**Hand-over note: visit to the packing-equipment rental firm**

They hire out palletizers by the week to packers who have no room or staff for a fixed cell. They want a collaborative palletizing workstation: a six-axis 20 kg arm on a lift with 500 mm of working travel, with its own cabinet, base and infeed conveyor. They would take 300 a year.

Their units are hoisted on and off lorries, shoved by pallet trucks and set up by people who have never seen them.

What it must do:
- Fill two 1,200 x 1,200 mm pallets, 150 mm high, one on each side, without a fence.
- Handle cartons of up to 20 kg. Most are 540 x 330 x 370 mm, but flat ones down to 150 mm high also come. They are stacked edge to edge, to 2.1 m above the floor.
- Place six cartons a minute through a shift.
- Take cartons from the hirer's line at 560 mm above the floor.
- Fit a floor of 3.7 x 4.0 m, pallets included.
- Weigh no more than 550 kg with pallets, and be hoistable.
- Run from a 220 V single-phase socket at 3.9 kW, and shop air at 5 to 8 bar.
- Work indoors at 5 to 40 °C, in cardboard dust.

Standards and safety:
- The tool face is ISO 9409-1-50-4-M6, because hirers bring their own grippers.
- Crushing gaps follow ISO 13854, which asks 120 mm for an arm.
- The arm and lift must hold still when power fails, and a trapped person must be freed without mains.

Set-up should take two people half a day. The cabinet's and the lift's electrics must be reachable without taking the arm off.

The maker is a sheet-metal and machining firm. It won't buy press tools or moulds for this run, and its fitters build everything by hand.

# The design

**1. What the far corner asks**

The worst carton lies at a pallet's outer corner. With a base 750 mm wide and 4 mm pads, its centre is √(330² + 1,415²) = 1,453 mm from the lift's axis.

The arm has links of 865 and 720 mm, and the wrist adds 138 mm outward and 167 mm sideways, so the arm must reach √(1,453² − 167²) = 1,443 mm outward. The wrist's level axis stands 345 mm above the carton's top. The shoulder axis works between 1,509 and 2,009 mm high.

| Carton at the far corner | Height difference | Reach |
|---|---|---|
| Lowest layer, 373 high | 643 | √(1,585² − 643²) + 138 = 1,587 |
| Top at 2,100 | 436 | 1,662 |
| Lowest layer, 150 high | 866 | √(1,585² − 866²) + 138 = 1,465 |

The usual carton is reached at both ends, and a flat one of the same length and width in the lowest layer too. An upper arm of 815 mm would miss the flat one there by about 40 mm. The longer arm still folds far enough: at the elbow's limit of 155° the wrist is 371 mm from the shoulder axis, and the usual carton nearest the cabinet asks √(544² − 167²) − 138 = 380.

The flat cartons' length and width aren't known. A smaller one's centre lies farther out, and beyond √(1,465² + 167²) = 1,474 mm from the lift's axis it is out of reach, so the rental firm has to give their sizes.

**2. A narrow base that doesn't tip**

A base 100 mm wider on each side would stand better, but it moves the far carton to 1,550 mm, where a flat one is out of reach. So the base stays narrow between the pallets and widens to 1,514 mm at the conveyor end, where two outriggers slide into a closed box.

On the base feet alone, carton and gripper (25 kg) hang 1.18 m outside the tipping line: 25 x 9.81 x 1.18 = 289 Nm. With the outriggers the worst figure is 0.55 m and 135 Nm, and the line moves from 0.24 to 0.71 m from the column. About 325 kg with the load, counted at the column, hold 325 x 9.81 x 0.71 = 2,260 Nm against the shoulder's peak of 840; the sideways force of J1's swing and a pallet truck's shove are still to be added. Each shoe also takes an M16 floor anchor.

**3. A lift inside the cabinet**

A mast beside the cabinet would stand about 270 mm off centre, and put the far pallet's outer carton 1,717 mm away, out of reach. The column therefore rises through the roof: a 160 mm square steel tube between two size 25 rails, each with two blocks 150 mm apart. At the shoulder's peak of 840 Nm, each block takes 840 / (2 x 0.15) = 2.8 kN.

- **Drive:** a 750 W servo gives 2.4 Nm. On a 5 mm lead at 90 % that is 2,700 N, against about 1,300 N of column, arm and load. A 10 mm lead would give 1,350 N and leave almost nothing in hand at rated torque. At 200 mm/s the screw turns at 2,400 rpm.
- **Crushing gap:** in work the arm plate stays at least 128 mm over the roof and the hood 134 mm.
- **Parking:** the lift can go 125 mm lower for transport, but only at 10 mm/s with the key switch on set-up and the start button held.
- **End of travel:** the drive's limits come first, safety switches 3 mm beyond, and then buffers, 635 mm apart in travel.

**4. Torque at each joint**

With estimated link masses, the shoulder holds (25 x 1.44 + 6 x 1.35 + 10 x 1.04 + 26 x 0.37) x 9.81 = 630 Nm at the far corner. The elbow, with its forearm near level, holds about 290 Nm.

| Axis | Reducer | Rated (limit for a cycle's mean) / peak, Nm | Motor's peak at 70 % |
|---|---|---|---|
| J1, J2 | size 40, 160:1 | 585 / 840 | 55 A x 0.143 x 160 x 0.7 = 880 |
| J3 | size 32, 160:1 | 280 / 480 | 490 |
| J4 to J6 | size 20, 100:1 | 64 / 107 | 107 |

A size 32 shoulder would fail, because 630 is over its 480 Nm peak. Even with size 40, J2 and J3 pass their rated torque for about a second at the far corner. The rating limits the cycle's mean, which is 490 and 240 Nm there, and the controller refuses paths that exceed it. A larger reducer would need larger housings.

J1 turns about the vertical and holds no weight. J4 holds about 40 Nm, and a sideways start at 2 m/s² adds 20 x 2 x 0.53 = 21 Nm: 61 of its rated 64, before the gripper's share. A carton gripped 40 mm off centre adds up to 8 Nm, which passes the rated torque but not the peak.

Each joint has a spring-applied brake, and a crossed roller bearing for the link's tilting load: at J1 up to about 840 Nm, to be checked against the catalogue.

**5. Links and housings**

The upper arm is a 6061 tube, 110 mm across with a 4 mm wall. At its pin holes, 630 Nm gives about 20 MPa. A notch factor of 3 and a pulsing load make that ±30, against about 97 for 6061-T6 in reversed fatigue. The forearm's 82 mm tube, at ±58, would be strong enough there too, but bends 2.5 times as much. Tubes are bonded on sockets and pinned. Holes reamed in one jig set the link's length, so the saw cut needn't be accurate.

Housings are A356 sand castings with 4 to 6 mm walls. Yearly runs are 300 to 900 of a kind, and die casting would need the tooling that the maker won't buy. Bores, faces and bulkheads carry machining stock.

**6. Holding a carton by its top**

Cartons stand edge to edge, so side clamps have no room. A 350 x 280 mm vacuum plate has 42 foam cells of 30 mm. At −40 kPa they hold 42 x 707 mm² x 0.04 = 1,190 N against the carton's 196 N. Check valves shut uncovered cells. The air valve is open without current, so a power cut doesn't drop the carton while air lasts. If the air fails, 20 kg falls among people, so the gripper needs an air tank with a non-return valve and a pressure switch: the arm then sets the carton down or, without power, people have time to get clear. Until it has them, a safe grip without shop air is missed: the ejector's air use has to set the tank's size, and a place has to be found for it in the base, as J4 can't carry it.

**7. Bringing cartons in**

Fifteen 50 mm rollers at 107 mm pitch put about five under a usual carton. Round belts link them, and slip at about 48 N to spare a finger. At 115 rpm the carton moves at 0.3 m/s. One sensor slows it and a second starts a counted stop, so it needs no end stop.

The polyethylene guides are fixed at one screw and slotted at three. Fitted at 20 °C and warmed to 40, the farthest moves 963 x 0.0002 x 20 = 3.9 mm, and the slots allow 6.

**8. Lines that don't get caught**

Power, bus and air run up an energy chain and through the hollow joints, where the largest leave 26 mm clear. All part at one connector under the hood, so the arm comes off whole. The conveyor's cables part at two plugs on the deck.

The stop button drops two contactors, the brakes' supply and the torque of both drives. A battery unit opens one brake at a time to free a person. An open brake, though, lets the lift sink with about 1,300 N onto whoever is under it, and J2 and J3 sink too: the lift needs a hand crank that raises it and holds when let go. Its screw ends inside the column and in the coupling, so the crank must drive it from the side, and room for that is still to be shown.

**How it is made**

- Base, cabinet and covers: laser-cut and folded sheet, S235 for the base and DC01 for the cabinet, powder coated.
- Mast plate, guide pads and nut bar: machined after welding, because welding moves them.
- Uprights, beams, legs and stop blocks: sawn sections and bar.
- Housings: sand cast and milled. Flanges, shafts and sockets: turned.
- Bought: reducers, motors, brakes, encoders, bearings, rails, screw, rollers, drives, switchgear and air parts.

**Order of assembly**

1. Weld, machine and paint the base; fit feet and outriggers.
2. Build column, screw and motor lying down; stand them in the base and add uprights and ties.
3. Lower the cabinet over the lift and screw it on from below.
4. Build joints on the bench and the arm on its plate. Set it on the column with two dowels and four M10 screws.
5. Hang the energy chain, plug in its lines and fit the front cover.
6. Fit the gripper, then slide in the conveyor and plug it in.

For service, the door opens the electrics. The front cover comes off after four nuts and one frame bar, and bares valve, switches and chain.

**Check against the brief**

| Target | Verdict |
|---|---|
| 20 kg | Met at J2 and J3 on estimated masses: over rated torque briefly at the far corner, but with means of 490 and 240 Nm under 585 and 280. J4 is close to its own, and its mean isn't shown yet |
| Two 1,200 x 1,200 mm pallets | Met: one on each side, against the pads |
| 500 mm lift | Met: 635 mm of travel, less 125 for parking |
| Stack to 2.1 m, usual carton | Met: 1,587 mm reach at the bottom, 1,662 at the top, 1,443 needed |
| Cartons 150 mm high | Met with the usual carton's length and width: 1,465 mm reach, 1,443 needed. Missed at the lowest layer's outer corners by smaller ones whose centre lies beyond 1,474 mm, which must be gripped off centre there; their sizes have to be asked |
| Six a minute | To be tested |
| Line at 560 mm | Met, at the rollers' tops |
| Floor 3.7 x 4.0 m | Met: 3.29 x 3.61 m, over isolator knob and anchor tabs |
| 550 kg | Not shown yet: estimates of 420 to 470 kg leave out scanners, air tank and crank; to be added up with them, and weighed |
| Hoisting | Four M16 points, with the conveyor off; a lift in slings is to be tested |
| 220 V, 3.9 kW | To be tested: 3.9 kW is 17.7 A for a cycle's mean, but the ratings of supplies and drives add up to more, and peaks of up to 3 s go higher still; the mean must be calculated first |
| Air, 5 to 8 bar | Met, by the regulator, from 6 bar plus the loss in valve and hose, which depends on the ejector's air use; the ejector is made for 6 bar, so the grip at 5 bar is to be tested |
| 5 to 40 °C, dust | Guides met; electronics and seals to be tested, after a sum of the cabinet's heat at 40 °C |
| ISO 9409-1-50-4-M6 | Met: four M6 on a 50 mm circle, 31.5 mm pilot |
| ISO 13854 | Met in work between lift and roof: 128 mm, and 122 after an overrun, against 120; parking relies on slow, held control, and the gaps between the arm's links on contact forces, to be tested |
| Hold and release without mains | Holding met by the arm's brakes: 1,440, 640 and 150 Nm behind the reducers, against 630, 290 and about 48 with a carton off centre; the lift's must hold 1.0 Nm at the screw, and its torque is still to be specified; release on the battery, of the lift too, to be tested; upward release of the lift missed until it has its crank |
| Unfenced work | Missed. Contact forces are to be tested, but no such test clears a 20 kg carton swung at head height: laser scanners must stop arm and lift before they reach anyone, at a cost in pace. Their places have to be worked out, so that full pallets hide nobody, and their fields from the distance in which arm and lift stop. The model below has no scanners, air tank or crank yet, and all three hold up its release |
| Half-day set-up | To be tested |
| Access with the arm on | Met, by door and front cover |

Also open:
- Nothing centres a carton between the guides, 404 mm apart, so the hirer's line must deliver it centred and square. The rental firm must say if it can; if not, the conveyor needs a centring device.
- The stop position depends on steady belt stretch. If it scatters too much, a third sensor must mark the stop.
- The wrist's full ranges would reach forearm and cabinet; only the controller prevents it. Its limits must be safety-rated, or the ranges cut.

design.py (build123d, millimetres) builds the pieces and their assembly, and ends with product, the parts list, where each made piece names the folder of its shop programs. Its other words: bodies: what moves as one, the first standing still; joins: how the copies of a body hold; joints: a tree, each at 0 in the pose drawn; stops: copies that meet at the end of a range; couples: gears, screws, belts and cables; cables: drawn only; order: each copy with the way it comes from, and how far; show: about six seconds of the product at work; yearly: how many are made in a year; spec: the ratings, loads, sizes and flows of such a product; drives: what moves each axis; tools: tool points with their payload. Part 1 of 6:

FILE: design.py
"""Collaborative palletizing workstation: a six-axis 20 kg arm on a 500 mm lift, with cabinet, base and infeed conveyor."""

from collections import defaultdict
from dataclasses import dataclass
from math import acos, atan2, ceil, cos, degrees, hypot, radians, sin, tan

from build123d import *


X, Y, Z = Vector(1, 0, 0), Vector(0, 1, 0), Vector(0, 0, 1)
CUT = Mode.SUBTRACT
SIDES = (1, -1)

# ---------------------------------------------------------------- fasteners and fits
PITCH = {3: 0.5, 4: 0.7, 5: 0.8, 6: 1, 8: 1.25, 10: 1.5, 12: 1.75, 16: 2}
CLEAR = {3: 3.4, 4: 4.5, 5: 5.5, 6: 6.6, 8: 9, 10: 11}
HEAD = {3: 5.5, 4: 7, 5: 8.5, 6: 10, 8: 13, 10: 16}
SINK = {3: 6.2, 4: 8, 5: 9.5, 6: 11, 8: 14.5, 10: 17.5}
PILOT_PLAY, MILLED_PLAY, BOND_GAP, PRESS, LEAD_IN = 0.04, 0.1, 0.06, 0.04, 0.5
DOWEL_PLAY, REDUCER_PIN_PLAY = 0.05, 0.2  # beside a pilot, a dowel is tight in one piece and has this room in the other
KEY_WIDE, KEY_LONG, KEY_DEEP = 3, 8, 1.6
SEAT_TIGHT, SEAT_PLAY, LIGHT_PRESS = 0.01, 0.02, 0.02  # a ground seat over the bore of its bearing, a sliding seat under it, and an encoder ring's grip
CLINCH, RIVET_NUT = {4: (5.4, 7.9, 2), 6: (8.7, 11, 4)}, {4: (6, 10), 6: (9, 14)}  # shank, body and height; body and length


# ---------------------------------------------------------------- arm
@dataclass
class Joint:
    """One size of joint. z runs from the face of the link before it toward the cap; the neck points along +x and the hump along -x."""

    name: str
    # housing and cap
    barrel: float
    hump: float
    hump_offset: float
    hump_from: float
    front: float
    back: float
    neck: float
    wall: float
    neck_room: float
    neck_flange: float
    pilot: float
    window: float
    cap: float
    cap_screw: int
    fin_pitch: float
    fin_gap: float
    # strain-wave reducer, hat type, with its crossed roller bearing
    gear: int
    ratio: int
    ring: float
    ring_high: float
    gear_high: float
    spline: float
    flex: float
    wave_high: float
    spline_pilot: float
    out_circle: float
    spline_circle: float
    bolt: int
    cord: float
    # flanges and motor case
    plate: float
    front_flange: float
    case: float
    case_pilot: float
    case_long: float
    rear_flange: float
    tie_circle: float
    dowel: tuple  # diameter, length in the front flange and the case, length through the rear flange
    bulkhead: float
    bulkhead_bore: float
    socket_flange: float
    tube_from: float
    # motor, shaft and bearings
    watts: int
    stator: float
    stator_bore: float
    iron: tuple  # its distance from the front flange and from the case's end, and the height of the end turns
    lead: float
    shaft_bore: float
    nose_seal: tuple
    wave_seat: float
    seal: tuple
    front_bearing: tuple
    collar: float
    rear_bearing: tuple
    tail_bearing: tuple
    # brake, encoders and board
    brake: float
    brake_high: float
    brake_circle: float
    brake_screw: int
    post_circle: float
    board: str
    # screw lengths: output, circular spline, module, housing, brake, cap, socket, heat block
    lengths: tuple

    def __post_init__(s):
        s.ring_top, s.gear_top = s.plate + s.ring_high, s.plate + s.gear_high
        s.wave_top = s.gear_top - 4
        s.wave_foot = s.wave_top - s.wave_high
        s.hub_top = s.wave_foot - 3
        s.hub_seat = s.hub_top - s.nose_seal[2]
        s.front_top = s.gear_top + s.front_flange
        s.bearing_top = s.front_top - BEARING_SUNK
        s.bearing_foot = s.bearing_top - s.front_bearing[2]
        s.case_top = s.front_top + s.case_long
        s.stack = s.front_top + s.iron[0], s.case_top - s.iron[1]
        s.seat = s.case_top + s.rear_flange
        s.brake_foot = s.seat + 4
        s.brake_top = s.brake_foot + s.brake_high
        s.shaft_top, s.tube_top = s.brake_top + 5, s.brake_top + 10.5
        s.tail, s.tube = s.rear_bearing[0], s.tail_bearing[0]
        s.tube_bore, s.tail_bearing_z = s.tube + TUBE_STEP - 2 * OUTPUT_WALL, s.shaft_top - s.tail_bearing[2]
        s.reader_z = s.brake_top + SHIM + LOW_POST
        s.board_z = s.reader_z + BOARD + HIGH_POST
        s.rim = s.front + s.back - s.cap - GASKET
        s.heat_high = int(s.rim + GASKET - s.board_z - BOARD - GAP_PAD) + 1
        s.mouth, s.mouth_deep = s.ring + 1, s.ring_top + s.bolt + 2
        s.rear_bearing_z = s.case_top - SPIGOT
        s.key_z = (s.wave_top - s.wave_high / 2, s.brake_foot + 6)
        s.lead_z = s.stack[1] + s.lead / 2 + 0.5
        s.pin = min(s.bolt, 5)
        s.boss = SINK[s.cap_screw] + 2


SEAM, GASKET, BOARD, SPIGOT, STOCK, DRAFT, CAST_RADIUS = 1, 1, 1.6, 2.5, 2, 1.3, 3
GASKET_FREE, BUSH_WALL, BUSH_PLAY = 1.2, 0.6, 0.4  # a gasket is squeezed from GASKET_FREE to GASKET
LOW_POST, HIGH_POST, BOLTS, SPLINE_BOLTS, FINS, PIN_ANGLE, PIN_OUT = 11, 8, 12, 16, 6, 15, 5
BEARING_SUNK, BEARING_RELIEF = 2.5, 1.5  # the front bearing lies below its flange's face, and its inner ring stands clear of the shoulder
RETAINER, RETAINER_WIDE, RETAINER_DEEP, RETAINER_PLAY = 1, 2.4, 0.6, 0.1  # spiral rings hold both rings of the front bearing, and are picked by thickness to leave no end play
SHIM, READ_GAP, BRAKE_OUTLET = 1, 0.5, (5, 1.5)  # shims are picked with a feeler gauge, in steps of 0.1, to give each encoder ring its gap
OUTPUT_WALL, TUBE_STEP, BRAKE_THREAD, GAP_PAD = 1.5, 1, 10, 4  # the output tube is ground TUBE_STEP smaller at its ends
LARGE = Joint(
    "L", barrel=182, hump=152, hump_offset=46, hump_from=26, front=100, back=134, neck=105, wall=6, neck_room=168, neck_flange=17, pilot=140, window=44,
    cap=12, cap_screw=4, fin_pitch=14, fin_gap=7,
    gear=40, ratio=160, ring=170, ring_high=30, gear_high=53, spline=140, flex=102, wave_high=18, spline_pilot=108, out_circle=158, spline_circle=122, bolt=6, cord=1.5,
    plate=8, front_flange=22, case=142, case_pilot=137, case_long=48, rear_flange=12, tie_circle=127, dowel=(8, 20, 32), bulkhead=12, bulkhead_bore=110, socket_flange=10, tube_from=17,
    watts=1500, stator=115, stator_bore=74, iron=(8, 13, 6), lead=9, shaft_bore=34, nose_seal=(40, 52, 5), wave_seat=45, seal=(48, 62, 7), front_bearing=(50, 72, 12, 6910), collar=56,
    rear_bearing=(45, 68, 12, 6909), tail_bearing=(30, 37, 4, 6706), brake=100, brake_high=28, brake_circle=90, brake_screw=4, post_circle=74, board="L",
    lengths=(50, 25, 65, 90, 35, 16, 25, 25),
)
MEDIUM = Joint(
    "M", barrel=152, hump=130, hump_offset=39, hump_from=22, front=88, back=116, neck=84, wall=5, neck_room=140, neck_flange=12, pilot=116, window=40,
    cap=11, cap_screw=4, fin_pitch=11.5, fin_gap=6,
    gear=32, ratio=160, ring=142, ring_high=27, gear_high=44, spline=115, flex=81, wave_high=15, spline_pilot=86, out_circle=132, spline_circle=100, bolt=5, cord=1.5,
    plate=8, front_flange=21, case=120, case_pilot=115, case_long=41, rear_flange=11, tie_circle=105, dowel=(6, 16, 28), bulkhead=10, bulkhead_bore=90, socket_flange=7, tube_from=13,
    watts=750, stator=94, stator_bore=60, iron=(8, 13, 6), lead=5, shaft_bore=27, nose_seal=(32, 42, 5), wave_seat=36, seal=(38, 50, 6), front_bearing=(40, 62, 12, 6908), collar=46,
    rear_bearing=(35, 55, 10, 6907), tail_bearing=(25, 32, 4, 6705), brake=84, brake_high=24, brake_circle=74, brake_screw=4, post_circle=74, board="L",
    lengths=(45, 25, 55, 75, 30, 16, 16, 20),
)
SMALL = Joint(
    "S", barrel=96, hump=82, hump_offset=24, hump_from=13, front=80, back=84, neck=58, wall=4, neck_room=72, neck_flange=8, pilot=76, window=26,
    cap=8, cap_screw=3, fin_pitch=7, fin_gap=3.5,
    gear=20, ratio=100, ring=90, ring_high=16, gear_high=30, spline=72, flex=51, wave_high=10, spline_pilot=53, out_circle=84, spline_circle=62, bolt=3, cord=1,
    plate=6, front_flange=15, case=75, case_pilot=72, case_long=38, rear_flange=7, tie_circle=66, dowel=(4, 12, 18), bulkhead=7, bulkhead_bore=59, socket_flange=6, tube_from=26,
    watts=300, stator=60, stator_bore=42, iron=(5, 7, 4), lead=3, shaft_bore=22, nose_seal=(25, 35, 5), wave_seat=28, seal=(32, 42, 5), front_bearing=(35, 47, 7, 6807), collar=38,
    rear_bearing=(30, 42, 7, 6806), tail_bearing=(20, 27, 4, 6704), brake=58, brake_high=17, brake_circle=52, brake_screw=3, post_circle=45, board="S",
    lengths=(30, 16, 50, 60, 25, 10, 12, 16),
)
SIZES = (LARGE, MEDIUM, SMALL)
# drive boards: radius, hump radius, hump offset, flat for the cables, centre hole
BOARD_SHAPE = {"L": (63, 54, 30, 48, 34), "S": (38, 31, 20, 30, 20)}
# the mouths of their sockets: feed and bus from the tube, feed and bus to the neck, motor, brake, encoders, and the upright one for the vacuum switch
BOARD_SOCKETS = {
    "L": {"tube": (-50, -26, 5), "tube bus": (-50, -13, 3), "neck": (39, -3.3, 6.5), "neck bus": (39, -17.3, 3), "motor": (-78, 0, 6.5), "brake": (0, 60, 3), "encoder": (0, -60, 3), "switch": (-26, -52, 7)},
    "S": {"tube": (-23, -17, 3), "tube bus": (-23, -12, 3), "neck": (24, -3.3, 4), "neck bus": (24, -8.3, 4), "motor": (-47, 0, 4), "brake": (0, 35, 3), "encoder": (0, -35, 3), "switch": (-18, -27.5, 7)},
}
# the row of their six switches: middle, angle, length and width
BRIDGES = {"L": ((-34, 36), 16, 42, 20), "S": ((-17, 23), 14, 28, 10)}
PEG, BOARD_PEGS = 3, {"L": [(-68.9, -5.7), (-68.9, 5.7)], "S": [(18.9, -1), (18.9, -5.7), (-28.1, -14.7), (-28.1, -19.4)]}  # of the sockets
HOSE, BEND = 6, 3.3

UPPER_ARM, FOREARM = 865, 720
BASE_ANGLE, SHOULDER_ANGLE, ELBOW_ANGLE = -8, 50.76, 104.33  # they set the carton on the conveyor's rollers
UPPER_TUBE, FORE_TUBE, TUBE_WALL, BOND_LONG, TUBE_GAP = 110, 82, 4, 55, 0.8
LINK_PIN, LINK_PINS, LINK_PIN_COVER, LINK_PIN_SUNK = (6, 8), 4, 9, 0.3  # under the collars
UPPER_SPAN, FORE_SPAN = UPPER_ARM - LARGE.neck - MEDIUM.neck, FOREARM - MEDIUM.neck - SMALL.neck
# the ends of the link tubes: joint size, tube, and the collar's outside as (diameter, z, chamfer, radius)
TUBE_ENDS = {
    "Shoulder": (LARGE, UPPER_TUBE, [(180, 30, 0, 4), (122, 50, 0, 6), (117, 56)]),
    "Upper elbow": (MEDIUM, UPPER_TUBE, [(150, 17, 0, 3), (136, 19), (118, 34, 0, 16), (117, 48)]),
    "Lower elbow": (MEDIUM, FORE_TUBE, [(150, 17, 0, 3), (122, 20), (90, 32, 0, 12), (89, 44)]),
    "Wrist": (SMALL, FORE_TUBE, [(94, 22), (92, 23), (92, 54, 1.5)]),
}
UPPER_LINK, FORE_LINK = ("Shoulder", "Upper elbow", UPPER_SPAN), ("Lower elbow", "Wrist", FORE_SPAN)
# tool flange to ISO 9409-1-50-4-M6: steps as (diameter, depth)
TOOL_STEPS, TOOL_PILOT, TOOL_CIRCLE, TOOL_BORE = ((94, 17), (80, 29), (63, 42)), 31.5, 50, 22
TOOL_FACE = TOOL_STEPS[-1][1]
STEM, STEM_BLEND, STEM_LONG, STEM_HEAD, STEM_FOOT, STEM_FOOT_THICK, STEM_CIRCLE, DRIVER_WAY = 32, 3, 180, 6, 82, 10, 64, 8
GRIP_LONG, GRIP_WIDE, GRIP_CORNER, LID, CHAMBER, CHAMBER_FLOOR, CHAMBER_RIM, RIB = 350, 280, 5, 5, 25, 4, 12, 10
FOAM, FOAM_SQUEEZED = 16, 12  # free, and on the carton
PORT_PITCH, PORT_ROWS, PORT, FOAM_PORT, PASSAGE = (46, 44), (7, 6), 8, 30, (24, 10)
EJECTOR, EJECTOR_PORT, EXHAUST, EXHAUST_DEEP = (110, 24, 18), 10, 12, 6
MANIFOLD, MANIFOLD_GASKET, MANIFOLD_RING, MANIFOLD_SCREWS, MANIFOLD_SINK = (48, 30, 20), 3, (6, 1), [(18, -9), (-18, 9)], 8
# The hose union and the vacuum switch stand on the manifold, through the lid's window and in a well of the stem: offset, thread, diameter and height
UNION, VACUUM_SWITCH, PORT_THREAD, HOSE_DEEP, STEM_WELL, LID_WINDOW = (-6.5, 6, 10, 18), (6.5, 5, 10, 22), 5, 13, (26, 24), 14
SENSE_GROOVE, SENSE_HOLE = (4, 1.5), 3
CARTON, CARTON_WALL, CARTON_TAPE, PALLET, PALLET_HIGH = (542, 328, 373), 6, 66, 1200, 148

# ---------------------------------------------------------------- base
BASE_LONG, BASE_HALF, WING_X, WING_HALF, DECK_TOP, DECK, SKIRT, SKIRT_FOOT = 1720, 375, 1450, 757, 198, 3, 2.5, 4
DECK_UNDER = DECK_TOP - DECK
BEAM, BEAM_Y = (50, 100, 2.5), 315
# The base is hoisted and levelled with the conveyor unplugged and drawn off, which bares the front feet's holes. M16 eye rods go through all four holes onto the feet's stems
REAR_FOOT, FRONT_FOOT, KEY_HOLE = (52, 230), (1400, 245), 26
LUG, LUG_INBOARD = (2 * (REAR_FOOT[0] - SKIRT), 160, 16), 45
PLUG = 40
PAD, PAD_CORNER, PAD_Z, SIDE_PAD_X, WING_PAD_Y = (190, 60, 4), 12, 140, 1335, 600
HATCH_WINDOW, HATCH_SCREW = (130, 44), 80  # the pads on the wings are hatches, and carry the pallet sensors
OUTRIGGER, OUTRIGGER_FROM, OUTRIGGER_TO, OUTRIGGER_PLUG_Y = (80, 100, 2.5), 525, 1747, 1660
WING_SHEET, WING_PLAY = 4, (3, 3)  # the wing beam, and the outriggers' play in it along x and z, which their screws take up against the deck
OUTRIGGER_X = BASE_LONG - SKIRT - (OUTRIGGER[0] + WING_PLAY[0]) / 2
WING_WEB = BASE_LONG - SKIRT - OUTRIGGER[0] - WING_PLAY[0] - WING_SHEET
OUTRIGGER_SCREWS = [(x, y) for x in (-20, 20) for y in (555, 725)]
SHOE_WIDE, SHOE_HIGH, SHOE_TAB, SHOE_WING, SHOE_WING_HIGH, SHOE_LIP, SHOE_SHEET = 100, 200, 58, 43, 76, 26, 3
SENSOR, SENSOR_THREAD, SENSOR_LONG, SENSOR_Z = 12, 50, 56, 133
SENSOR_FACE = WING_X - PAD[2] + 1

# ---------------------------------------------------------------- lift
# The lift works over 500 mm from PARK up, where arm plate and hood stand 128 and 134 over the roof: an arm needs 120 (ISO 13854). Its drive's safe limits slow it to 50 mm/s in the last 50 mm and end the travel.
# Two safety switches trip OVERRUN beyond that and close the brake within 3 mm; the buffers end the STROKE. It goes below PARK only to be parked for transport, at 10 mm/s, with the key switch on set-up and the start button held.
LIFT_X, STROKE, PARK, WORKING, OVERRUN = 845, 635, 125, 500, 3
MAST_PLATE, MAST_FOOT, MAST_PINS, MAST_PIN_DEEP = (204, 344, 15), (180, 50, 12), [(x, 153) for x in (-76, 76)], 8
MAST_TOP = DECK_TOP + MAST_PLATE[2]
COLUMN, COLUMN_WALL, COLUMN_FOOT, COLUMN_END, COLUMN_CAP = 160, 4, 330, 265, 20
BLOCK_PAD, BLOCK_Z, BLOCK_LONG, BLOCK_HOLES, GUIDE_HIGH = (90, 12, 240), (300, 450), 84, (57, 45), 36
PAD_FOOT, BUFFER = (sum(BLOCK_Z) - BLOCK_PAD[2]) / 2, (40, 9, 8)
RAIL_FOOT, RAIL_TOP, RAIL_HALF = PAD_FOOT, PAD_FOOT + BLOCK_PAD[2] + STROKE, 11.5
RAIL_Y = COLUMN / 2 + BLOCK_PAD[1] + GUIDE_HIGH
UPRIGHT, UPRIGHT_FOOT, UPRIGHT_TOP, RAIL_SEAT = (180, 44, 6), MAST_TOP + MAST_FOOT[2], 1158, (44, 0.4)
UPRIGHT_Y = RAIL_Y - RAIL_SEAT[1]
STOP, TIE, TIE_FOOT, TIE_Y = (40, 45, 18), 4, 245, 154
RAIL_SCREW_Z = [RAIL_FOOT + 17.5 + 60 * k for k in range(15)]
RAIL_PIN, RAIL_PIN_OUT, RAIL_PIN_Z = 5, 4.5, [z + 30 for z in RAIL_SCREW_Z[::6]]
STOP_Z = (RAIL_FOOT - BUFFER[2] - STOP[2] / 2, RAIL_TOP + BUFFER[2] + STOP[2] / 2)
TIE_SCREW_Z = [275 + 215 * k for k in range(5)]
MAST_SCREWS = [(x, 153) for x in (-62, -25, 25, 62)]
BELL, BELL_FLANGE, BELL_FOOT, BELL_TOP, BELL_CIRCLE = 116, (160, 10), 185, 285, 140
SERVO_PILOT, SERVO_CIRCLE, SUPPORT, SUPPORT_CIRCLE = 70, 90, 57, 70
COUPLING_Z, LOCK_NUT_Z, SCREW_FOOT, SCREW_TOP, SCREW_LEAD = 195, 254, 223, 1015, 5
SERVO_SHAFT, SCREW_END = 19, 17
# keys to DIN 6885 A in the coupling: shaft, width, length, depth in the shaft, and middle above the coupling's foot
LIFT_KEYS = {"Servo key": (SERVO_SHAFT, 6, 20, 3.5, 12), "Screw key": (SCREW_END, 5, 18, 3, 40)}
NUT_BAR, NUT_BAR_WIDE, NUT_SEAT, NUT_BODY, NUT_LONG, NUT_FLANGE, NUT_CIRCLE = 18, 150, (66, 2), 40, 51, 10, 51
SWITCH_SPOTS = [(-55, COLUMN_END + lift) for lift in (PARK - OVERRUN, PARK + WORKING + OVERRUN)]
VALVE, VALVE_SPOT, VALVE_SCREWS = 26, (-100, 990), (-20, 20)
JUNCTION, JUNCTION_SPOT, JUNCTION_SCREWS = (70, 50, 40), (96, 975), (-42, 42)
COVER_POST_Y, COVER_POST_Z, COVER_STUD, COVER_KEY_HOLE = 142, (380, 1030), 210, 18

# ---------------------------------------------------------------- arm plate, foot and hood
PLATE_FOOT, ARM_PLATE, ARM_PLATE_THICK, FOOT, FOOT_HIGH, FOOT_FLOOR, FOOT_CIRCLE, FOOT_BORE = 1170, 190, 30, 176, 84, 12, 158, 70
PLATE_TOP = PLATE_FOOT + ARM_PLATE_THICK
FOOT_PIN, PLATE_PIN, PLATE_SCREWS, PLATE_SINK = (-58, 0), (0, -58), 138, 11
CABLE_WAY, CABLE_WAY_Y, CABLE_WAY_Z, SERVICE_WAY_Z = 18, 13.2, 17, 24
HOOD, HOOD_FOOT, HOOD_SHEET, TRAY = (160, 184, 60), 1176, 2, 4
HOOD_X = LIFT_X + ARM_PLATE / 2
HOOD_SCREWS, TRAY_SCREW_Y, HOOD_SOCKET_Z = [(x, 20) for x in (35, 130)], 55, 36
DUCT, DUCT_X, DUCT_FOOT = (40, 80, 2), 1020, 505
# Under the hood all lines and the hose part at one connector: the socket's body in the duct, its flange and screws, and the plug
FOOT_SOCKET, FOOT_FLANGE, FOOT_SOCKET_SCREW, FOOT_PLUG, FOOT_PLUG_DEEP, FOOT_PLUG_RISE = (30, 70, 30), (44, 104, 3), 46, (36, 76, 38), 8, 14
# the energy chain: its section, the length and the base of its end pieces, and the foot of the fixed one
CARRIER, CARRIER_END, CARRIER_BASE, CARRIER_FIXED, CARRIER_SHEET, CARRIER_SCREWS = (32, 20), 40, 3, 820, 3, (10, 30)
MOVING_Y = DUCT[2] - DUCT[1] / 2 + CARRIER_BASE + CARRIER[1] / 2
FIXED_Y = MOVING_Y + 2 * BEND * CARRIER[1]
SERVICE_BOX, SERVICE_LIFT, SERVICE_SCREWS = (84, 14, 50), 2, [(x, 12) for x in (-14, 14)]

# ---------------------------------------------------------------- cabinet
CAB_REAR, CAB_FRONT, CAB_HALF, ROOF, CORNER, KNEE, RIDGE, SHEET, LIP = 5, 1175, 177, 1167, 28, 883, 260, 1.5, 25
SEAM_X = (738, 965)
WALL_TOP = ROOF - SHEET
SLOPE, SLOPE_LONG = degrees(atan2(ROOF - KNEE, RIDGE - CAB_REAR)), hypot(ROOF - KNEE, RIDGE - CAB_REAR)
DOOR_REAR, DOOR_FRONT, DOOR_FOOT, DOOR_TOP, DOOR_GAP, REBATE = 60, 624, 228, 1139, 4, 15
DOOR_LOCKS, END_LOCKS = [(108, 823), (108, 322)], [(100, 810), (-100, 810)]
HINGE_X, HINGE_Y, HINGE_Z = 642, 167, (340, 1020)
END_STUDS, END_EARTH, ISOLATOR_Z = [(y, 213) for y in (-90, 90)], (-90, 540), 700
GRILLE, VENT, VENT_HOLES, HIGH_VENT, LOW_VENT_Z = 150, 116, 105, (505, 1043), 328
PANEL_HOLE, LAMPS = 22.3, [(365, 129), (365, -129)]
SCREEN, SCREEN_CUT, SCREEN_STUDS, SCREEN_UP, BUTTON_UP, BUTTON_PITCH = (164, 256), (136, 228), (150, 242), 241, 84, 54
FITTINGS, FITTING = [(y, z) for y in (-111, 111) for z in (398, 478)], 16
MAINS, MAINS_HOLE = (-101, 256), 40
AIR_UNIT, AIR_OUT, AIR_ELBOW_Y, AIR_SCREW_Y = (-16, 652), 40, -112, 30
AIR_BRANCH, AIR_BRANCH_Y = 14, 2  # the take-off for oil-free air, on the unit's back
AIR_THREAD = (16.66, 1.337)  # G3/8
WALL_SCREWS = [(x, CAB_HALF - 15) for x in (130, 400, 670)]
BAY_SCREW_PITCH, BAY_SCREW_Y, BAY_LIP, COVER_LIP = 420, 160, 20, 51
COVER_POST, COVER_THREAD = SEAM_X[1] - LIFT_X - UPRIGHT[0] / 2 - TIE, 16
CAB_MIDDLE = (DECK_TOP + WALL_TOP) / 2
CAM_REACH, LOCK_DEEP, CAM_PAD, CAM_GAP, FAN, FAN_GUARD = 33, 19, 2, 1.5, 25, 3
DECK_WAYS, DECK_WAY = [(665, 70), (1060, 70)], 70
EARTH_STUD, DECK_EARTHS, DOOR_EARTH, COVER_EARTH = (630, 300), [(590, 20), (1070, -70)], (570, 440), (-142, 300)
EARTH_FLANGE = (12, 1.5)
BACK_PLATE, BACK_CENTRE, BACK_POST = (490, 620, 2), (342, 565), 15
# units on the back plate: middle (across, up) and size (wide, high, deep)
PLATE_UNITS = {
    "Bus supply": ((-85, 185), (278, 178, 64)),
    "Controller": ((-130, -15), (200, 130, 60)),
    "Lift drive": ((170, 170), (55, 170, 150)),
    "Conveyor drive": ((98, 170), (68, 142, 130)),
    "Brake shunt": ((8, -15), (60, 150, 35)),
    "Mains filter": ((74, -30), (55, 100, 45)),
}
# mounting rails: middle (across, up) and length
DIN_RAILS = {"Mounting rail": ((0, -225), 440), "Short rail": ((170, -15), 130)}
# units on them: rail, middles across and size (wide, high, deep)
RAIL_UNITS = {
    "Breaker": ("Mounting rail", (-185,), (36, 85, 70)),
    "Branch breaker": ("Mounting rail", (-147,), (36, 85, 70)),
    "Logic supply": ("Mounting rail", (-95,), (63, 125, 113)),
    "Safety relay": ("Mounting rail", (-39,), (45, 100, 114)),
    "Contactor": ("Mounting rail", (8, 55), (45, 80, 90)),
    "IO module": ("Mounting rail", (110,), (60, 100, 70)),
    "Terminal row": ("Mounting rail", (172,), (60, 55, 42)),
    "Shoulder breaker": ("Short rail", (127,), (18, 85, 70)),
    "Elbow breaker": ("Short rail", (146,), (18, 85, 70)),
    "Wrist breaker": ("Short rail", (165,), (18, 85, 70)),
    "Release unit": ("Short rail", (198,), (45, 110, 105)),
}

# ---------------------------------------------------------------- conveyor
BELT_REAR, BELT_FRONT, BELT_HALF, BELT_TOP = 1682, 3248, 240, 560
SECTION, BAR, END_CAP = (40, 80, 2.5), (40, 40, 2), 2
INNER_HALF, RAIL_UNDER = BELT_HALF - SECTION[0], BELT_TOP - SECTION[1]
LEG_X, LEG_FOOT, LEG_PLATE, STRETCHER_Z = (1768, 3008), 80, 12, 180
ROLLER, ROLLERS, ROLLER_PITCH, FIRST_ROLLER, AXLE, AXLE_FLATS = 50, 15, 107, 1712, 12, 10
ROLLER_X, ROLLER_Z = [FIRST_ROLLER + ROLLER_PITCH * k for k in range(ROLLERS)], BELT_TOP - ROLLER / 2
END_PLAY, AXLE_COLLAR = 2, 2.2  # a side, between a roller's collar and the welded frame
IDLER_HALF, DRIVE_HALF = INNER_HALF - END_PLAY - 2.5, INNER_HALF - 3
BAND, BAND_ROOT, BAND_Y = 6, 36, (-185, -170)
GUIDE, GUIDE_LONG, GUIDE_Y, LOW_GUIDE, HIGH_GUIDE, GUIDE_LIFT, GUIDE_WEB = 12, 1552, 208, 48, 63, 5, 20
GUIDE_SCREW_X = [FIRST_ROLLER + ROLLER_PITCH * (k + 0.5) for k in (0, 4, 9, 13)]
GUIDE_FIXED_X, GUIDE_SLIDE = GUIDE_SCREW_X[1], 6  # one screw fixes a guide; at the others it slides this far each way as it warms and cools
GUIDE_SLOT_X = [x for x in GUIDE_SCREW_X if x != GUIDE_FIXED_X]
GEARMOTOR, GEARMOTOR_AT, GEARMOTOR_HOLES, MOTOR_PLATE, TENSION = 100, (3155, 398), 80, 5, 3
GUARD_REAR, GUARD_FOOT, GUARD_POST, MOTOR_PLATE_Y = 3052, 324, 55, 235
GUARD_SCREWS = [(x, 345) for x in (3072, 3228)]
SPROCKET, SPROCKET_TEETH, CHAIN_Y, DRIVE_BUSH, DRIVE_GRIP_Y, SHAFT_ENDS = 38, 11, 256, 16, 182, (-208, 280)
DRIVE_SHAFT, DRIVE_FLATS = AXLE - 0.05, (DRIVE_GRIP_Y, CHAIN_Y + 11)
TRAY_FRAME, TRAY_REAR, TRAY_FRONT, TRAY_HALF, TRUNK, TRUNK_WAY = (30, 30, 2), 1180, 1460, 260, (60, 32), 18
CROSS_X = (LEG_X[0] - 20, LEG_X[1] + 20)
TRAY_SCREW_SPAN, TRUNK_ENTRY = 400, 17
# The conveyor's cables end in angled plugs in the open trunk, on sockets in the deck: spot, the socket's thread, and the plug's outlet
DECK_PLUGS, SOCKET_FLANGE, SOCKET_LONG, PLUG_NOSE, PLUG_OUTLET = {"Motor": ((1500, -8), 22, 14), "Sensor": ((1550, 12), 16, 11)}, 1.5, 20, 12, 32
STRAP, STRAP_UNDER, STRAP_X = (40, 6), 501, [FIRST_ROLLER + ROLLER_PITCH * (k + 0.5) for k in (0, 2, 12)]  # between the rails, below the round belts
EYE_X = STRAP_X[:2]  # the carton sensors: one stops the carton, the one before it slows it
TRUNK_FOOT, TRUNK_WAY_X = STRETCHER_Z + BAR[1] / 2, (STRAP_X[0], CROSS_X[1])


# ================================================================ features
def circle_of(diameter, count, z=0, start=0):
    return [Vector(diameter / 2 * cos(radians(start + 360 * k / count)), diameter / 2 * sin(radians(start + 360 * k / count)), z) for k in range(count)]


def grid_of(long, wide, z=0):
    return [Vector(i * long / 2, j * wide / 2, z) for i in SIDES for j in SIDES]


def facing(points, way):
    return [Plane(Vector(p), z_dir=way).location for p in points]


def block(x0, x1, y0, y1, z0, z1, mode=Mode.ADD):
    with Locations(((x0 + x1) / 2, (y0 + y1) / 2, (z0 + z1) / 2)):
        Box(abs(x1 - x0), abs(y1 - y0), abs(z1 - z0), mode=mode)


def rod(points, diameter, long, way=Z, mode=Mode.ADD):
    with Locations(*facing(points, way)):
        Cylinder(diameter / 2, long, align=(Align.CENTER, Align.CENTER, Align.MIN), mode=mode)


def disc(diameter, z0, z1, mode=Mode.ADD):
    rod([(0, 0, z0)], diameter, z1 - z0, mode=mode)


def drill(points, diameter, deep, way=Z):
    """Holes from points on a face that looks along way."""
    rod(points, diameter, deep, -Vector(way), CUT)


def tap(points, size, deep, way=Z):
    """Blind threads, with the core hole three pitches deeper."""
    drill(points, size, deep, way)
    drill(points, round(size - PITCH[size], 1), deep + 3 * PITCH[size], way)


def countersink(points, size, deep, way=Z):
    """Clearance holes for ISO 10642 screws."""
    drill(points, CLEAR[size], deep, way)
    with Locations(*facing(points, -Vector(way))):
        Cone(1.12 * size, size / 2, 0.62 * size, align=(Align.CENTER, Align.CENTER, Align.MIN), mode=CUT)


def rivet_holes(points, size, wall, way=Z):
    """For countersunk blind rivet nuts."""
    body = RIVET_NUT[size][0]
    drill(points, body, wall, way)
    with Locations(*facing(points, -Vector(way))):
        Cone(body / 2 + 0.5, body / 2 - 0.5, 1, align=(Align.CENTER, Align.CENTER, Align.MIN), mode=CUT)


def outline(points, plane=Plane.XY, radius=0):
    with BuildSketch(plane) as sketch:
        Polygon(*points, align=None)
        if radius:
            fillet(sketch.vertices(), radius)
    return sketch.sketch


def oblong(long, wide, radius=0, plane=Plane.XY, at=((0, 0),)):
    with BuildSketch(plane) as sketch:
        with Locations(*at):
            RectangleRounded(long, wide, radius) if radius else Rectangle(long, wide)
    return sketch.sketch


def slot(long, wide, plane=Plane.XY, at=((0, 0),)):
    with BuildSketch(plane) as sketch:
        with Locations(*at):
            SlotOverall(long, wide)
    return sketch.sketch


def hexagon(flats, z=0):
    with BuildSketch(Plane.XY.offset(z)) as sketch:
        RegularPolygon(flats / 2, 6, major_radius=False)
    return sketch.sketch


def egg(radius, small, offset, z=0):
    """A circle and a smaller one, offset toward -x, joined by their tangents."""
    angle = acos((small - radius) / offset)
    near, far = (radius * cos(angle), radius * sin(angle)), (small * cos(angle) - offset, small * sin(angle))
    with BuildSketch(Plane.XY.offset(z)) as sketch:
        with BuildLine():
            ThreePointArc((near[0], -near[1]), (radius, 0), near)
            Line(near, far)
            ThreePointArc(far, (-offset - small, 0), (far[0], -far[1]))
            Line((far[0], -far[1]), (near[0], -near[1]))
        make_face()
    return sketch.sketch


def turn(*corners, mode=Mode.ADD):
    """A turned shape about z from the corners of its half section: (diameter, z), then a chamfer, then a radius."""
    with BuildSketch(Plane.XZ) as sketch:
        Polygon(*[(c[0] / 2, c[1]) for c in corners], align=None)
        for diameter, z, *edge in corners:
            if edge:
                corner = min(sketch.vertices(), key=lambda v: hypot(v.X - diameter / 2, v.Y - z))
                chamfer(corner, edge[0]) if edge[0] else fillet(corner, edge[1])
    revolve(sketch.sketch, Axis.Z, mode=mode)


def sleeve(outside, bore, z0, z1, mode=Mode.ADD):
    turn((bore, z0), (outside, z0), (outside, z1), (bore, z1), mode=mode)


def box_tube(section, long, plane=Plane.XY):
    """Rectangular steel tube (wide, high, wall) along the plane's normal."""
    wide, high, wall = section
    extrude(oblong(wide, high, 2 * wall, plane), long)
    extrude(oblong(wide - 2 * wall, high - 2 * wall, wall, plane), long, mode=CUT)


def plate(points, thick, plane=Plane.XY, flanges=None):
    """Sheet on a plane, its corners counter-clockwise. flanges: {edge: (angle, length, trim at start, trim at end, skew at start, skew at end)}, sizes taken outside; the bend radius is one thickness."""
    flanges, corners = flanges or {}, [Vector(*p) for p in points]
    edges = [(a, b, (b - a).normalized()) for a, b in zip(corners, corners[1:] + corners[:1])]
    setback = [2 * thick * tan(radians(abs(flanges[k][0])) / 2) if k in flanges else 0 for k in range(len(edges))]
    flat = []
    for k, (a, _, along) in enumerate(edges):
        before = edges[k - 1][2]
        flat.append(a + (along * setback[k - 1] - before * setback[k]) / before.cross(along).Z)
    extrude(outline([(p.X, p.Y) for p in flat], plane), thick)
    for k, (angle, length, *ends) in flanges.items():
        trim0, trim1, skew0, skew1 = (*ends, 0, 0, 0, 0)[:4]
        start, along = flat[k], edges[k][2]
        long, up = (flat[(k + 1) % len(flat)] - start).length - trim1, 1 if angle > 0 else -1
        root = plane.location * Plane(start + Z * (thick / 2), along, Z).location * Pos(0, 0, up * 1.5 * thick)
        axis = Axis(root.position, Plane(root).x_dir * -up)
        bend = Plane(root * Pos(0, 0, -up * 1.5 * thick) * Rot(90, 0, 0))
        revolve(outline([(trim0, -thick / 2), (long, -thick / 2), (long, thick / 2), (trim0, thick / 2)], bend), axis, abs(angle))
        leg, reach = Plane(root * Rot(-angle, 0, 0) * Pos(0, 0, -up * 1.5 * thick - thick / 2)), length - setback[k]
        extrude(outline([(trim0, 0), (trim0 + skew0, -reach), (long + skew1, -reach), (long, 0)], leg), thick)


def folded(points, thick, long, plane=Plane.XY):
    """Sheet folded to an open section, drawn along the plane's normal. The metal lies left of the points; the bend radius is one thickness."""
    corners = [Vector(*p) for p in points]
    ways = [(b - a).normalized() for a, b in zip(corners, corners[1:])]
    normals = [Z.cross(w) for w in ways]
    mitres = [normals[0], *((m + n) / (1 + m.dot(n)) for m, n in zip(normals, normals[1:])), normals[-1]]
    inner = [p + m * thick for p, m in zip(corners, mitres)]
    with BuildSketch(plane) as sketch:
        Polygon(*[(p.X, p.Y) for p in corners + inner[::-1]], align=None)
        for k, (a, b) in enumerate(zip(ways, ways[1:]), 1):
            for point, outside in ((corners[k], a.cross(b).Z > 0), (inner[k], a.cross(b).Z < 0)):
                fillet(min(sketch.vertices(), key=lambda v: hypot(v.X - point.X, v.Y - point.Y)), thick * (2 if outside else 1))
    extrude(sketch.sketch, long)


def across_x(x):
    """The plane at x, with y and z as its axes."""
    return Plane.YZ.offset(x)


def across_y(y):
    """The plane at y, with x and z as its axes; it looks along -y."""
    return Plane.XZ.offset(-y)


# ================================================================ standard parts
def make_screw(size, long):
    """ISO 4762."""
    with BuildPart() as part:
        turn((0, -long), (size, -long, 0.12 * size), (size, 0), (HEAD[size], 0), (HEAD[size], size, 0.1 * size), (0, size))
        extrude(hexagon(round(0.8 * size * 2) / 2, size), -0.55 * size, mode=CUT)
    return part.part


def make_button_screw(size, long):
    """ISO 7380."""
    head, high = {4: 7.6, 5: 9.5, 6: 10.5}[size], 0.55 * size
    with BuildPart() as part:
        turn((0, -long), (size, -long, 0.12 * size), (size, 0), (head, 0), (head, 0.15 * high), (0.88 * head, 0.45 * high), (0.5 * head, high), (0, high))
        extrude(hexagon(0.6 * size, high), -0.3 * size, mode=CUT)
    return part.part


def make_flat_screw(size, long):
    """ISO 10642."""
    with BuildPart() as part:
        turn((0, -long), (size, -long, 0.1 * size), (size, -0.62 * size), (2.24 * size, 0), (0, 0))
        extrude(hexagon(0.62 * size), -0.44 * size, mode=CUT)
    return part.part


def make_set_screw(size, long):
    """ISO 4026."""
    with BuildPart() as part:
        turn((0, -long), (size, -long, 0.15 * size), (size, 0), (0, 0))
        extrude(hexagon(size / 2), -size / 2, mode=CUT)
    return part.part


def make_rod(size, long):
    with BuildPart() as part:
        disc(size, -long, 0)
    return part.part


def make_nut(size, flats, high):
    with BuildPart() as part:
        extrude(hexagon(flats), high)
        disc(size, 0, high, CUT)
    return part.part


def make_dowel(size, long):
    """ISO 2338."""
    with BuildPart() as part:
        turn((0, 0), (size, 0, 0.1 * size), (size, long, 0.1 * size), (0, long))
    return part.part


def make_ring(outside, bore, high):
    with BuildPart() as part:
        sleeve(outside, bore, 0, high)
    return part.part


def make_o_ring(bore, cord):
    with BuildPart() as part:
        Torus((bore + cord) / 2, cord / 2)
    return part.part


def make_clinch_nut(size):
    shank, body, high = CLINCH[size]
    with BuildPart() as part:
        turn((size, -0.9), (shank, -0.9), (shank, 0), (body, 0), (body, high), (size, high))
    return part.part


def make_rivet_nut(size, wall):
    """Countersunk blind rivet nut, as set in a wall."""
    body, long = RIVET_NUT[size]
    with BuildPart() as part:
        turn((size + 0.4, 0), (body + 1, 0), (body, -0.5), (body, -wall), (body + 0.6, -wall), (body + 1.4, -wall - 0.8), (body, -wall - 1.6), (body, -long), (size, -long), (size, -2 * wall), (size + 0.4, -2 * wall))
    return part.part


def make_key(wide, long):
    """DIN 6885 A, lying along z with its back toward +x."""
    with BuildPart() as part:
        extrude(slot(long, wide, Plane(x_dir=Z, z_dir=X, origin=(0, 0, 0))), wide)
    return part.part


def make_post(long):
    """Hexagon standoff, M3 male and female."""
    with BuildPart() as part:
        extrude(hexagon(5), long)
        disc(3, -6, 0)
        disc(3, long - 6, long, CUT)
    return part.part


def race(bearing, play=0):
    """The inner ring's outside, with a ridge for its balls."""
    diameter, middle = bearing[0] + 0.32 * (bearing[1] - bearing[0]) + play, bearing[2] / 2
    return [(diameter, middle * 0.6), (diameter + 0.5 * middle, middle), (diameter, middle * 1.4)]


def make_inner_ring(bearing):
    with BuildPart() as part:
        turn((bearing[0], 0), (race(bearing)[0][0], 0), *race(bearing), (race(bearing)[0][0], bearing[2]), (bearing[0], bearing[2]))
    return part.part


def land(bearing):
    """The bore of the outer ring's face."""
    return bearing[1] - 0.28 * (bearing[1] - bearing[0])


def make_outer_ring(bearing):
    bore, outside, wide, face = race(bearing, 0.06)[0][0], bearing[1], bearing[2], land(bearing)
    with BuildPart() as part:
        turn((bore, 0.3), (face, 0.3), (face, 0), (outside, 0), (outside, wide), (face, wide), (face, wide - 0.3), (bore, wide - 0.3), *race(bearing, 0.06)[::-1])
    return part.part


# ================================================================ arm: housings and caps
def shell(s, inset=0, z=0):
    """The section of barrel and hump."""
    return egg(s.barrel / 2 - inset, s.hump / 2 - inset, s.hump_offset, z)


def neck_place(s):
    """The neck's face, looking out; its x points toward the cap."""
    return Plane((s.neck, 0, s.front), Z, X).location


def on_neck(s, points):
    return [(neck_place(s) * Pos(p)).position for p in points]


def cap_screws(s, z):
    near, far = s.barrel - s.boss, s.hump - s.boss
    return [circle_of(near, 1, z, 26 * k)[0] for k in SIDES] + [circle_of(far, 1, z, 125 * k)[0] - X * s.hump_offset for k in SIDES]


def tie_holes(s, z):
    """The circle of holes through the motor case, between the circular spline's screws: two screws that hold the module together, eight that hold it in the housing, and two dowels that take its torque."""
    spots = circle_of(s.tie_circle, SPLINE_BOLTS, z, 180 / SPLINE_BOLTS)
    return spots[7::8], spots[::2], spots[3::8]


def spline_screws(s, z):
    return circle_of(s.spline_circle, SPLINE_BOLTS, z)

def pin_spot(s, z=0):
    return circle_of(s.out_circle, 1, z, PIN_ANGLE)


def make_hump(s, top):
    """The egg-shaped body, rounded below."""
    rise = s.barrel * tan(radians(DRAFT))  # the hump's underside leans from the parting
    with BuildPart() as part:
        extrude(shell(s, 0, s.hump_from), top - s.hump_from)
        fillet(part.edges().group_by(Axis.Z)[0], 2 * s.wall)
        extrude(outline([(-s.barrel, 0), (s.barrel, 0), (s.barrel, s.hump_from + rise), (0, s.hump_from + 0.1), (-s.barrel, s.hump_from + rise)], Plane.YZ), s.barrel, both=True, mode=CUT)
    return part.part


def make_housing_skin(s, face=SEAM, stock=0):
    """Barrel, neck with its blend, and hump; stock lies on the three ends."""
    hump = make_hump(s, s.rim + stock)
    with BuildPart() as part:
        disc(s.barrel - 0.4, face - stock, s.rim + stock)
        rod([(0, 0, s.front)], s.barrel - 2, s.neck + stock, X)
        fillet([edge for edge in part.edges() if edge.geom_type not in (GeomType.LINE, GeomType.CIRCLE)], s.wall)
        add(hump)
    return part.part


def make_core_block(s, foot, top, ends):
    """A length of the cored section; the edges at these ends are rounded."""
    with BuildPart() as part:
        extrude(shell(s, s.wall, foot), top - foot)
        fillet([edge for k in ends for edge in part.edges().group_by(Axis.Z)[k]], CAST_RADIUS)
    return part.part


def make_housing_room(s, driven=True):
    """The cored inside, with stock where it is machined."""
    floor, seat, top, rim = s.hump_from + 1.5 * s.wall, s.seat - STOCK, s.seat + s.bulkhead + STOCK, s.rim + STOCK
    rooms = [make_core_block(s, floor, seat, (0, -1)), make_core_block(s, top, rim, (0,))] if driven else make_core_block(s, floor, rim, (0,))
    with BuildPart() as part:
        rod([(0, 0, s.front)], s.neck_room, s.neck - s.neck_flange, X)
        if s.neck_room > s.pilot:
            fillet(part.edges().sort_by(Axis.X)[-1], CAST_RADIUS)
        add(rooms)
        if driven:
            disc(s.mouth - 2 * STOCK - 2, -STOCK, s.hump_from + 2 * s.wall)
            extrude(shell(s, 1, seat), top - seat, mode=CUT)
            disc(s.bulkhead_bore - 2 * STOCK, seat, top)
            block(s.case / 2, s.neck - s.neck_flange, -s.window / 2, s.window / 2, seat, top)
            near, far = s.case / 2 + 6, s.hump_offset + s.hump / 2 - s.wall - 1.5
            rod([(-(near + far) / 2, 0, seat)], far - near, top - seat)
        else:
            disc(s.barrel - 2 * s.wall - 2, s.neck_flange, s.hump_from + 2 * s.wall)
            disc(s.pilot - 2 * STOCK, -STOCK, s.neck_flange)
        rod([(s.neck - s.neck_flange, 0, s.front)], s.pilot - 2 * STOCK, s.neck_flange + STOCK, X)
        rod(cap_screws(s, s.rim - 4 * s.cap_screw), s.boss - 1, 4 * s.cap_screw + STOCK, mode=CUT)
    return part.part


def make_housing(s, driven=True):
    """Sand-cast joint housing. The joint module slides in at the mouth and is screwed to the bulkhead from the cap end; the elbow corner has a bolt flange in place of the mouth."""
    skin, room = make_housing_skin(s, SEAM if driven else 0), make_housing_room(s, driven)
    with BuildPart() as part:
        add(skin)
        add(room, mode=CUT)
        if driven:
            turn((0, SEAM), (s.mouth + 2 * LEAD_IN, SEAM), (s.mouth, SEAM + LEAD_IN), (s.mouth, s.mouth_deep), (0, s.mouth_deep), mode=CUT)
            disc(s.case + 2, s.seat - STOCK - 1, s.seat, CUT)
            disc(s.case + 2, s.seat + s.bulkhead, s.seat + s.bulkhead + STOCK + 1, CUT)
            disc(s.bulkhead_bore, s.seat, s.seat + s.bulkhead, CUT)
            _, screws, dowels = tie_holes(s, s.seat + s.bulkhead)
            drill(screws, CLEAR[s.bolt], s.bulkhead)
            drill(dowels, s.dowel[0] + DOWEL_PLAY, s.bulkhead)
        else:
            turn((0, 0), (s.pilot + 2 * LEAD_IN, 0), (s.pilot, LEAD_IN), (s.pilot, SPIGOT + 1.5), (0, SPIGOT + 1.5), mode=CUT)
            drill(circle_of(s.out_circle, BOLTS), s.bolt, s.neck_flange, -Z)
            drill(circle_of(s.out_circle, 1, 0, -PIN_ANGLE), s.pin, PIN_OUT + 2, -Z)
        drill([(s.neck, 0, s.front)], s.pilot, SPIGOT + 1.5, X)
        with Locations(neck_place(s) * Pos(0, 0, -LEAD_IN / 2)):
            Cone(s.pilot / 2, s.pilot / 2 + LEAD_IN, LEAD_IN, mode=CUT)
        bolts = on_neck(s, circle_of(s.out_circle, BOLTS))
        drill(bolts, s.bolt, s.neck_flange, X) if s.neck_room > s.out_circle else tap(bolts, s.bolt, 3 * s.bolt + 0.5, X)
        drill(on_neck(s, pin_spot(s)), s.pin, PIN_OUT + 2, X)
        tap(cap_screws(s, s.rim), s.cap_screw, 2.6 * s.cap_screw)
    return part.part


def fin_gaps(s):
    return [s.fin_pitch * (k - 0.6) for k in range(FINS)]


def cap_pocket(s, z=0):
    """The lightening pocket under the cap's plain half."""
    return oblong(s.hump * 0.46, s.hump * 0.36, s.hump * 0.16, Plane.XY.offset(z), [(-s.hump_offset - s.hump * 0.1, -s.hump * 0.1)])


def over_bridges(s):
    """The place of the heat block on the cap's underside."""
    middle, angle, _, _ = BRIDGES[s.board]
    return Pos(*middle) * Rot(0, 0, angle)


def heat_screws(s, z=0, place=Location()):
    return [(place * Pos(k * 0.3 * BRIDGES[s.board][2], 0, z)).position for k in SIDES]


def make_cap(s):
    """Finned cap; its underside lies at z = 0."""
    with BuildPart() as part:
        extrude(shell(s), s.cap)
        fillet(part.edges().group_by(Axis.Z)[-1], s.cap // 3)
        extrude(oblong(s.fin_gap, s.barrel + 2, 0, Plane.XY.offset(s.cap), [(x, 0) for x in fin_gaps(s)]), -(s.cap - 4), mode=CUT)
        extrude(cap_pocket(s), s.cap - 3, mode=CUT)
        drill(cap_screws(s, s.cap), CLEAR[s.cap_screw], s.cap)
        drill(cap_screws(s, s.cap), SINK[s.cap_screw], s.cap_screw + 1)
        tap(heat_screws(s, 0, over_bridges(s)), 3, s.lengths[7] - s.heat_high + 1, -Z)
    return part.part


def make_heat_block(s):
    """Hangs below z = 0, and leads the heat of the board's switches into the finned cap"""
    with BuildPart() as part:
        extrude(oblong(*BRIDGES[s.board][2:]), -s.heat_high)
        countersink(heat_screws(s, -s.heat_high), 3, s.heat_high, -Z)
    return part.part


def make_gap_pad(s):
    """Soft and insulating; the switches press 1 mm into it"""
    with BuildPart() as part:
        extrude(oblong(*BRIDGES[s.board][2:]), -GAP_PAD)
    return part.part


def make_cap_gasket(s):
    with BuildPart() as part:
        extrude(shell(s, 0.5), GASKET_FREE)
        extrude(shell(s, s.boss + 1), GASKET_FREE, mode=CUT)
        drill(cap_screws(s, GASKET_FREE), CLEAR[s.cap_screw], GASKET_FREE)
    return part.part


# ================================================================ arm: joint module
def wiper(s):
    """The gland between output flange and housing: its root, the O-ring's cord, its width and its height."""
    cord, web = (1.5, 0.5) if s.plate > 6 else (1, 0.35)
    return round(s.mouth - 2 * (web + 0.86 * cord), 1), cord, 2 * cord + 0.2, (s.plate + SEAM) / 2 + 0.3


def make_wiper_ring(s):
    """PTFE channel seal. The O-ring under it stands still, squeezed 14 %, and presses it lightly on the housing's mouth."""
    root, cord, wide, _ = wiper(s)
    with BuildPart() as part:
        turn((root + cord / 2, 0.05 - wide / 2), (s.mouth, 0.05 - wide / 2, 0.2), (s.mouth, wide / 2 - 0.05, 0.2), (root + cord / 2, wide / 2 - 0.05))
        sleeve(root + 1.72 * cord, root, -0.68 * cord, 0.68 * cord, CUT)
    return part.part


def face_seals(s):
    """Middle diameters of the O-rings on the reducer's output face and on its circular spline."""
    return s.spline + 4, s.spline_pilot + 3 * s.cord


def make_output_flange(s):
    """Its hub holds the output tube, and the seal that shuts the grease off from the rotor shaft's bore."""
    bore, seal, (root, _, wide, z) = s.tube + SEAT_TIGHT - PRESS, s.nose_seal[1], wiper(s)
    pilot, inner, hub = s.pilot - MILLED_PLAY, s.spline - 4 - PILOT_PLAY, seal + 6
    with BuildPart() as part:
        turn((s.tube_bore, 0, LEAD_IN), (pilot - 14, 0), (pilot - 9, -SPIGOT), (pilot, -SPIGOT, LEAD_IN), (pilot, 0), (s.ring, 0, 0.3), (s.ring, s.plate, 0.3), (inner, s.plate),
             (inner, s.plate + 2, LEAD_IN), (hub, s.plate + 2), (hub, s.hub_top, LEAD_IN), (seal, s.hub_top, LEAD_IN), (seal, s.hub_seat), (bore, s.hub_seat, LEAD_IN), (bore, 3), (s.tube_bore, 3))
        sleeve(s.ring + 1, root, z - wide / 2, z + wide / 2, CUT)
        drill(circle_of(s.out_circle, BOLTS, s.plate), CLEAR[s.bolt], s.plate)
        drill(pin_spot(s, s.plate), s.pin, s.plate)
    return part.part


def tube_seats(s):
    """From and to, for the output flange and for the tail bearing with the output ring."""
    return (3, s.hub_seat + 1), (s.tail_bearing_z, s.tube_top)


def make_output_tube(s):
    """Carries the cables, and the output's angle back to the encoder."""
    with BuildPart() as part:
        sleeve(s.tube + TUBE_STEP, s.tube_bore, 3, s.tube_top)
        for foot, top in tube_seats(s):
            sleeve(s.tube + 2 * TUBE_STEP, s.tube + SEAT_TIGHT, foot, top, CUT)
    return part.part


def make_cable_bush(s):
    """Keeps the cables off the edge at each end of the hollow shaft; its flange lies below z = 0."""
    outside = s.tube_bore - BUSH_PLAY
    with BuildPart() as part:
        turn((outside - 2 * BUSH_WALL, -1, 0, 0.8), (s.tube, -1), (s.tube, 0), (outside, 0), (outside, 8, 0.3), (outside - 2 * BUSH_WALL, 8))
    return part.part


def rollers(s, play):
    """The crossed roller raceway."""
    middle, deep = s.plate + (s.ring_high + 5) / 2, s.bolt / 2
    return [(s.spline + play, middle - deep - play / 4), (s.spline + 2 * deep + 1.5 * play, middle), (s.spline + play, middle + deep + play / 4)]


def make_flexspline(s):
    """The reducer's output: the bearing's outer ring with the hat-shaped flexspline."""
    bore, hat, groove = s.spline + 0.2, s.plate + 3, face_seals(s)[0]
    with BuildPart() as part:
        turn((s.spline - 4, s.plate), (s.ring, s.plate), (s.ring, s.ring_top), (bore, s.ring_top), *rollers(s, 0.2)[::-1], (bore, hat + 1), (s.flex, hat + 1), (s.flex, s.wave_top),
             (s.flex - 2, s.wave_top), (s.flex - 2, hat), (s.spline - 4, hat))
        sleeve(groove + 1.35 * s.cord, groove - 1.35 * s.cord, s.plate, s.plate + 0.78 * s.cord, CUT)
        drill(circle_of(s.out_circle, BOLTS, s.ring_top), CLEAR[s.bolt], s.ring_high)
        drill(pin_spot(s, s.plate), s.pin + REDUCER_PIN_PLAY, PIN_OUT + 2, -Z)
    return part.part


def make_circular_spline(s):
    """The reducer's fixed part: the circular spline with the bearing's inner ring."""
    foot, teeth, groove = s.plate + 5, s.wave_foot, face_seals(s)[1]
    with BuildPart() as part:
        turn((s.flex + 4, foot), (s.spline, foot), *rollers(s, 0), (s.spline, s.gear_top), (s.spline_pilot, s.gear_top), (s.spline_pilot, s.gear_top - 3), (s.flex + 0.2, s.gear_top - 3),
             (s.flex + 0.2, teeth), (s.flex + 4, teeth))
        sleeve(groove + 1.35 * s.cord, groove - 1.35 * s.cord, s.gear_top - 0.78 * s.cord, s.gear_top, CUT)
        drill(spline_screws(s, s.gear_top), s.bolt, 2.8 * s.bolt)
    return part.part


def keyway(bore, z0, z1):
    block(0, bore / 2 + KEY_WIDE - KEY_DEEP + 0.2, -KEY_WIDE / 2, KEY_WIDE / 2, z0, z1, CUT)


def make_wave_generator(s):
    foot = s.wave_foot
    with BuildPart() as part:
        sleeve(s.flex - 2.2, s.wave_seat, foot, s.wave_top)
        sleeve(s.flex * 0.92, s.flex * 0.8, foot, foot + 1.5, CUT)
        sleeve(s.flex * 0.92, s.flex * 0.8, s.wave_top - 1.5, s.wave_top, CUT)
        keyway(s.wave_seat, foot, s.wave_top)
    return part.part


def retainers(s):
    """Outside and bore of the ring in the front flange, and of the one on the rotor shaft."""
    outside, bore = s.front_bearing[1] + 2 * RETAINER_DEEP, s.front_bearing[0] - 2 * RETAINER_DEEP
    return (outside, outside - 2 * RETAINER_WIDE), (bore + 2 * RETAINER_WIDE, bore)


def make_front_flange(s):
    """Carries the circular spline, the shaft seal and the front bearing, whose outer ring lies between a shoulder and a retaining ring."""
    foot, (_, seal, seal_high), bearing = s.gear_top - SPIGOT, s.seal, s.front_bearing[1]
    throat, seat, pilot, top = seal - 3, bearing - PRESS / 2, s.case_pilot - PILOT_PLAY, s.front_top
    relief, floor, (module, housing, dowels) = ceil(land(s.front_bearing)), s.bearing_foot - BEARING_RELIEF, tie_holes(s, top)
    with BuildPart() as part:
        turn((seal, foot, LEAD_IN), (s.spline_pilot - PILOT_PLAY, foot, LEAD_IN), (s.spline_pilot - PILOT_PLAY, s.gear_top), (s.case, s.gear_top, LEAD_IN), (s.case, top - SPIGOT - 0.2, 0.3),
             (pilot, top - SPIGOT - 0.2), (pilot, top, LEAD_IN), (seat, top, LEAD_IN), (seat, s.bearing_foot), (relief, s.bearing_foot), (relief, floor), (throat, floor),
             (throat, foot + seal_high), (seal, foot + seal_high))
        disc(retainers(s)[0][0], s.bearing_top - RETAINER_PLAY, s.bearing_top + RETAINER, CUT)
        drill(spline_screws(s, top), CLEAR[s.bolt], s.front_flange)
        drill(spline_screws(s, top), SINK[s.bolt], s.bolt + 1)
        drill(module + housing, s.bolt, s.front_flange)
        drill(dowels, s.dowel[0], s.dowel[1] / 2 + 1)
    return part.part


def make_shaft_seal(bore, outside, high):
    """Its open side, toward the grease, is z = 0."""
    with BuildPart() as part:
        turn((outside, 0), (outside, high), (bore + 1, high), (bore + 1, high / 2), (bore - 0.3, 1.2), (bore + 1.5, 0.5), (bore + 3.5, 0.5), (bore + 3.5, high - 1.5), (outside - 3, high - 1.5), (outside - 3, 0))
    return part.part


def make_motor_case(s):
    foot, bore, (module, housing, dowels) = s.front_top - SPIGOT, s.stator + BOND_GAP, tie_holes(s, s.case_top)
    with BuildPart() as part:
        turn((s.case_pilot, foot, 0.3), (s.case, foot, 0.3), (s.case, s.case_top, LEAD_IN), (bore, s.case_top, LEAD_IN), (bore, s.stack[0]), (s.stator - 3, s.stack[0]),
             (s.stator - 3, s.front_top), (s.case_pilot, s.front_top))
        drill(module + housing, CLEAR[s.bolt], s.case_long)
        drill(dowels, s.dowel[0] + DOWEL_PLAY, s.case_long)
        drill([(-s.case / 2, 0, s.lead_z)], s.lead + 2, s.case / 4, -X)
    return part.part


def make_lead_grommet(s):
    """Lines the motor lead's hole; its lip lies on the case."""
    wall = (s.case - s.stator) / 2
    with BuildPart() as part:
        sleeve(s.lead + 2.2, s.lead + 0.4, 0, wall)
        sleeve(s.lead + 4, s.lead + 0.4, wall, wall + 1)
    return part.part


def make_stator(s):
    foot, top = s.stack
    deep = (s.stator - s.stator_bore) / 2
    with BuildPart() as part:
        sleeve(s.stator, s.stator_bore, foot, top)
        with Locations((0, 0, (foot + top) / 2)), PolarLocations(s.stator_bore / 2 + 0.42 * deep, 12):
            Box(0.62 * deep, 0.2 * s.stator_bore, top - foot + 2 * s.iron[2])
    return part.part


def make_rotor(s):
    (foot, top), outside = s.stack, s.stator_bore - 1.4
    with BuildPart() as part:
        sleeve(outside, s.front_bearing[0] - 2 + BOND_GAP, foot, top)
        with Locations((0, 0, (foot + top) / 2)), PolarLocations(outside / 2, 14):
            Box(4, 1.5, top - foot, mode=CUT)
    return part.part


def key_seats(s):
    return (s.wave_seat, s.key_z[0]), (s.tail, s.key_z[1])
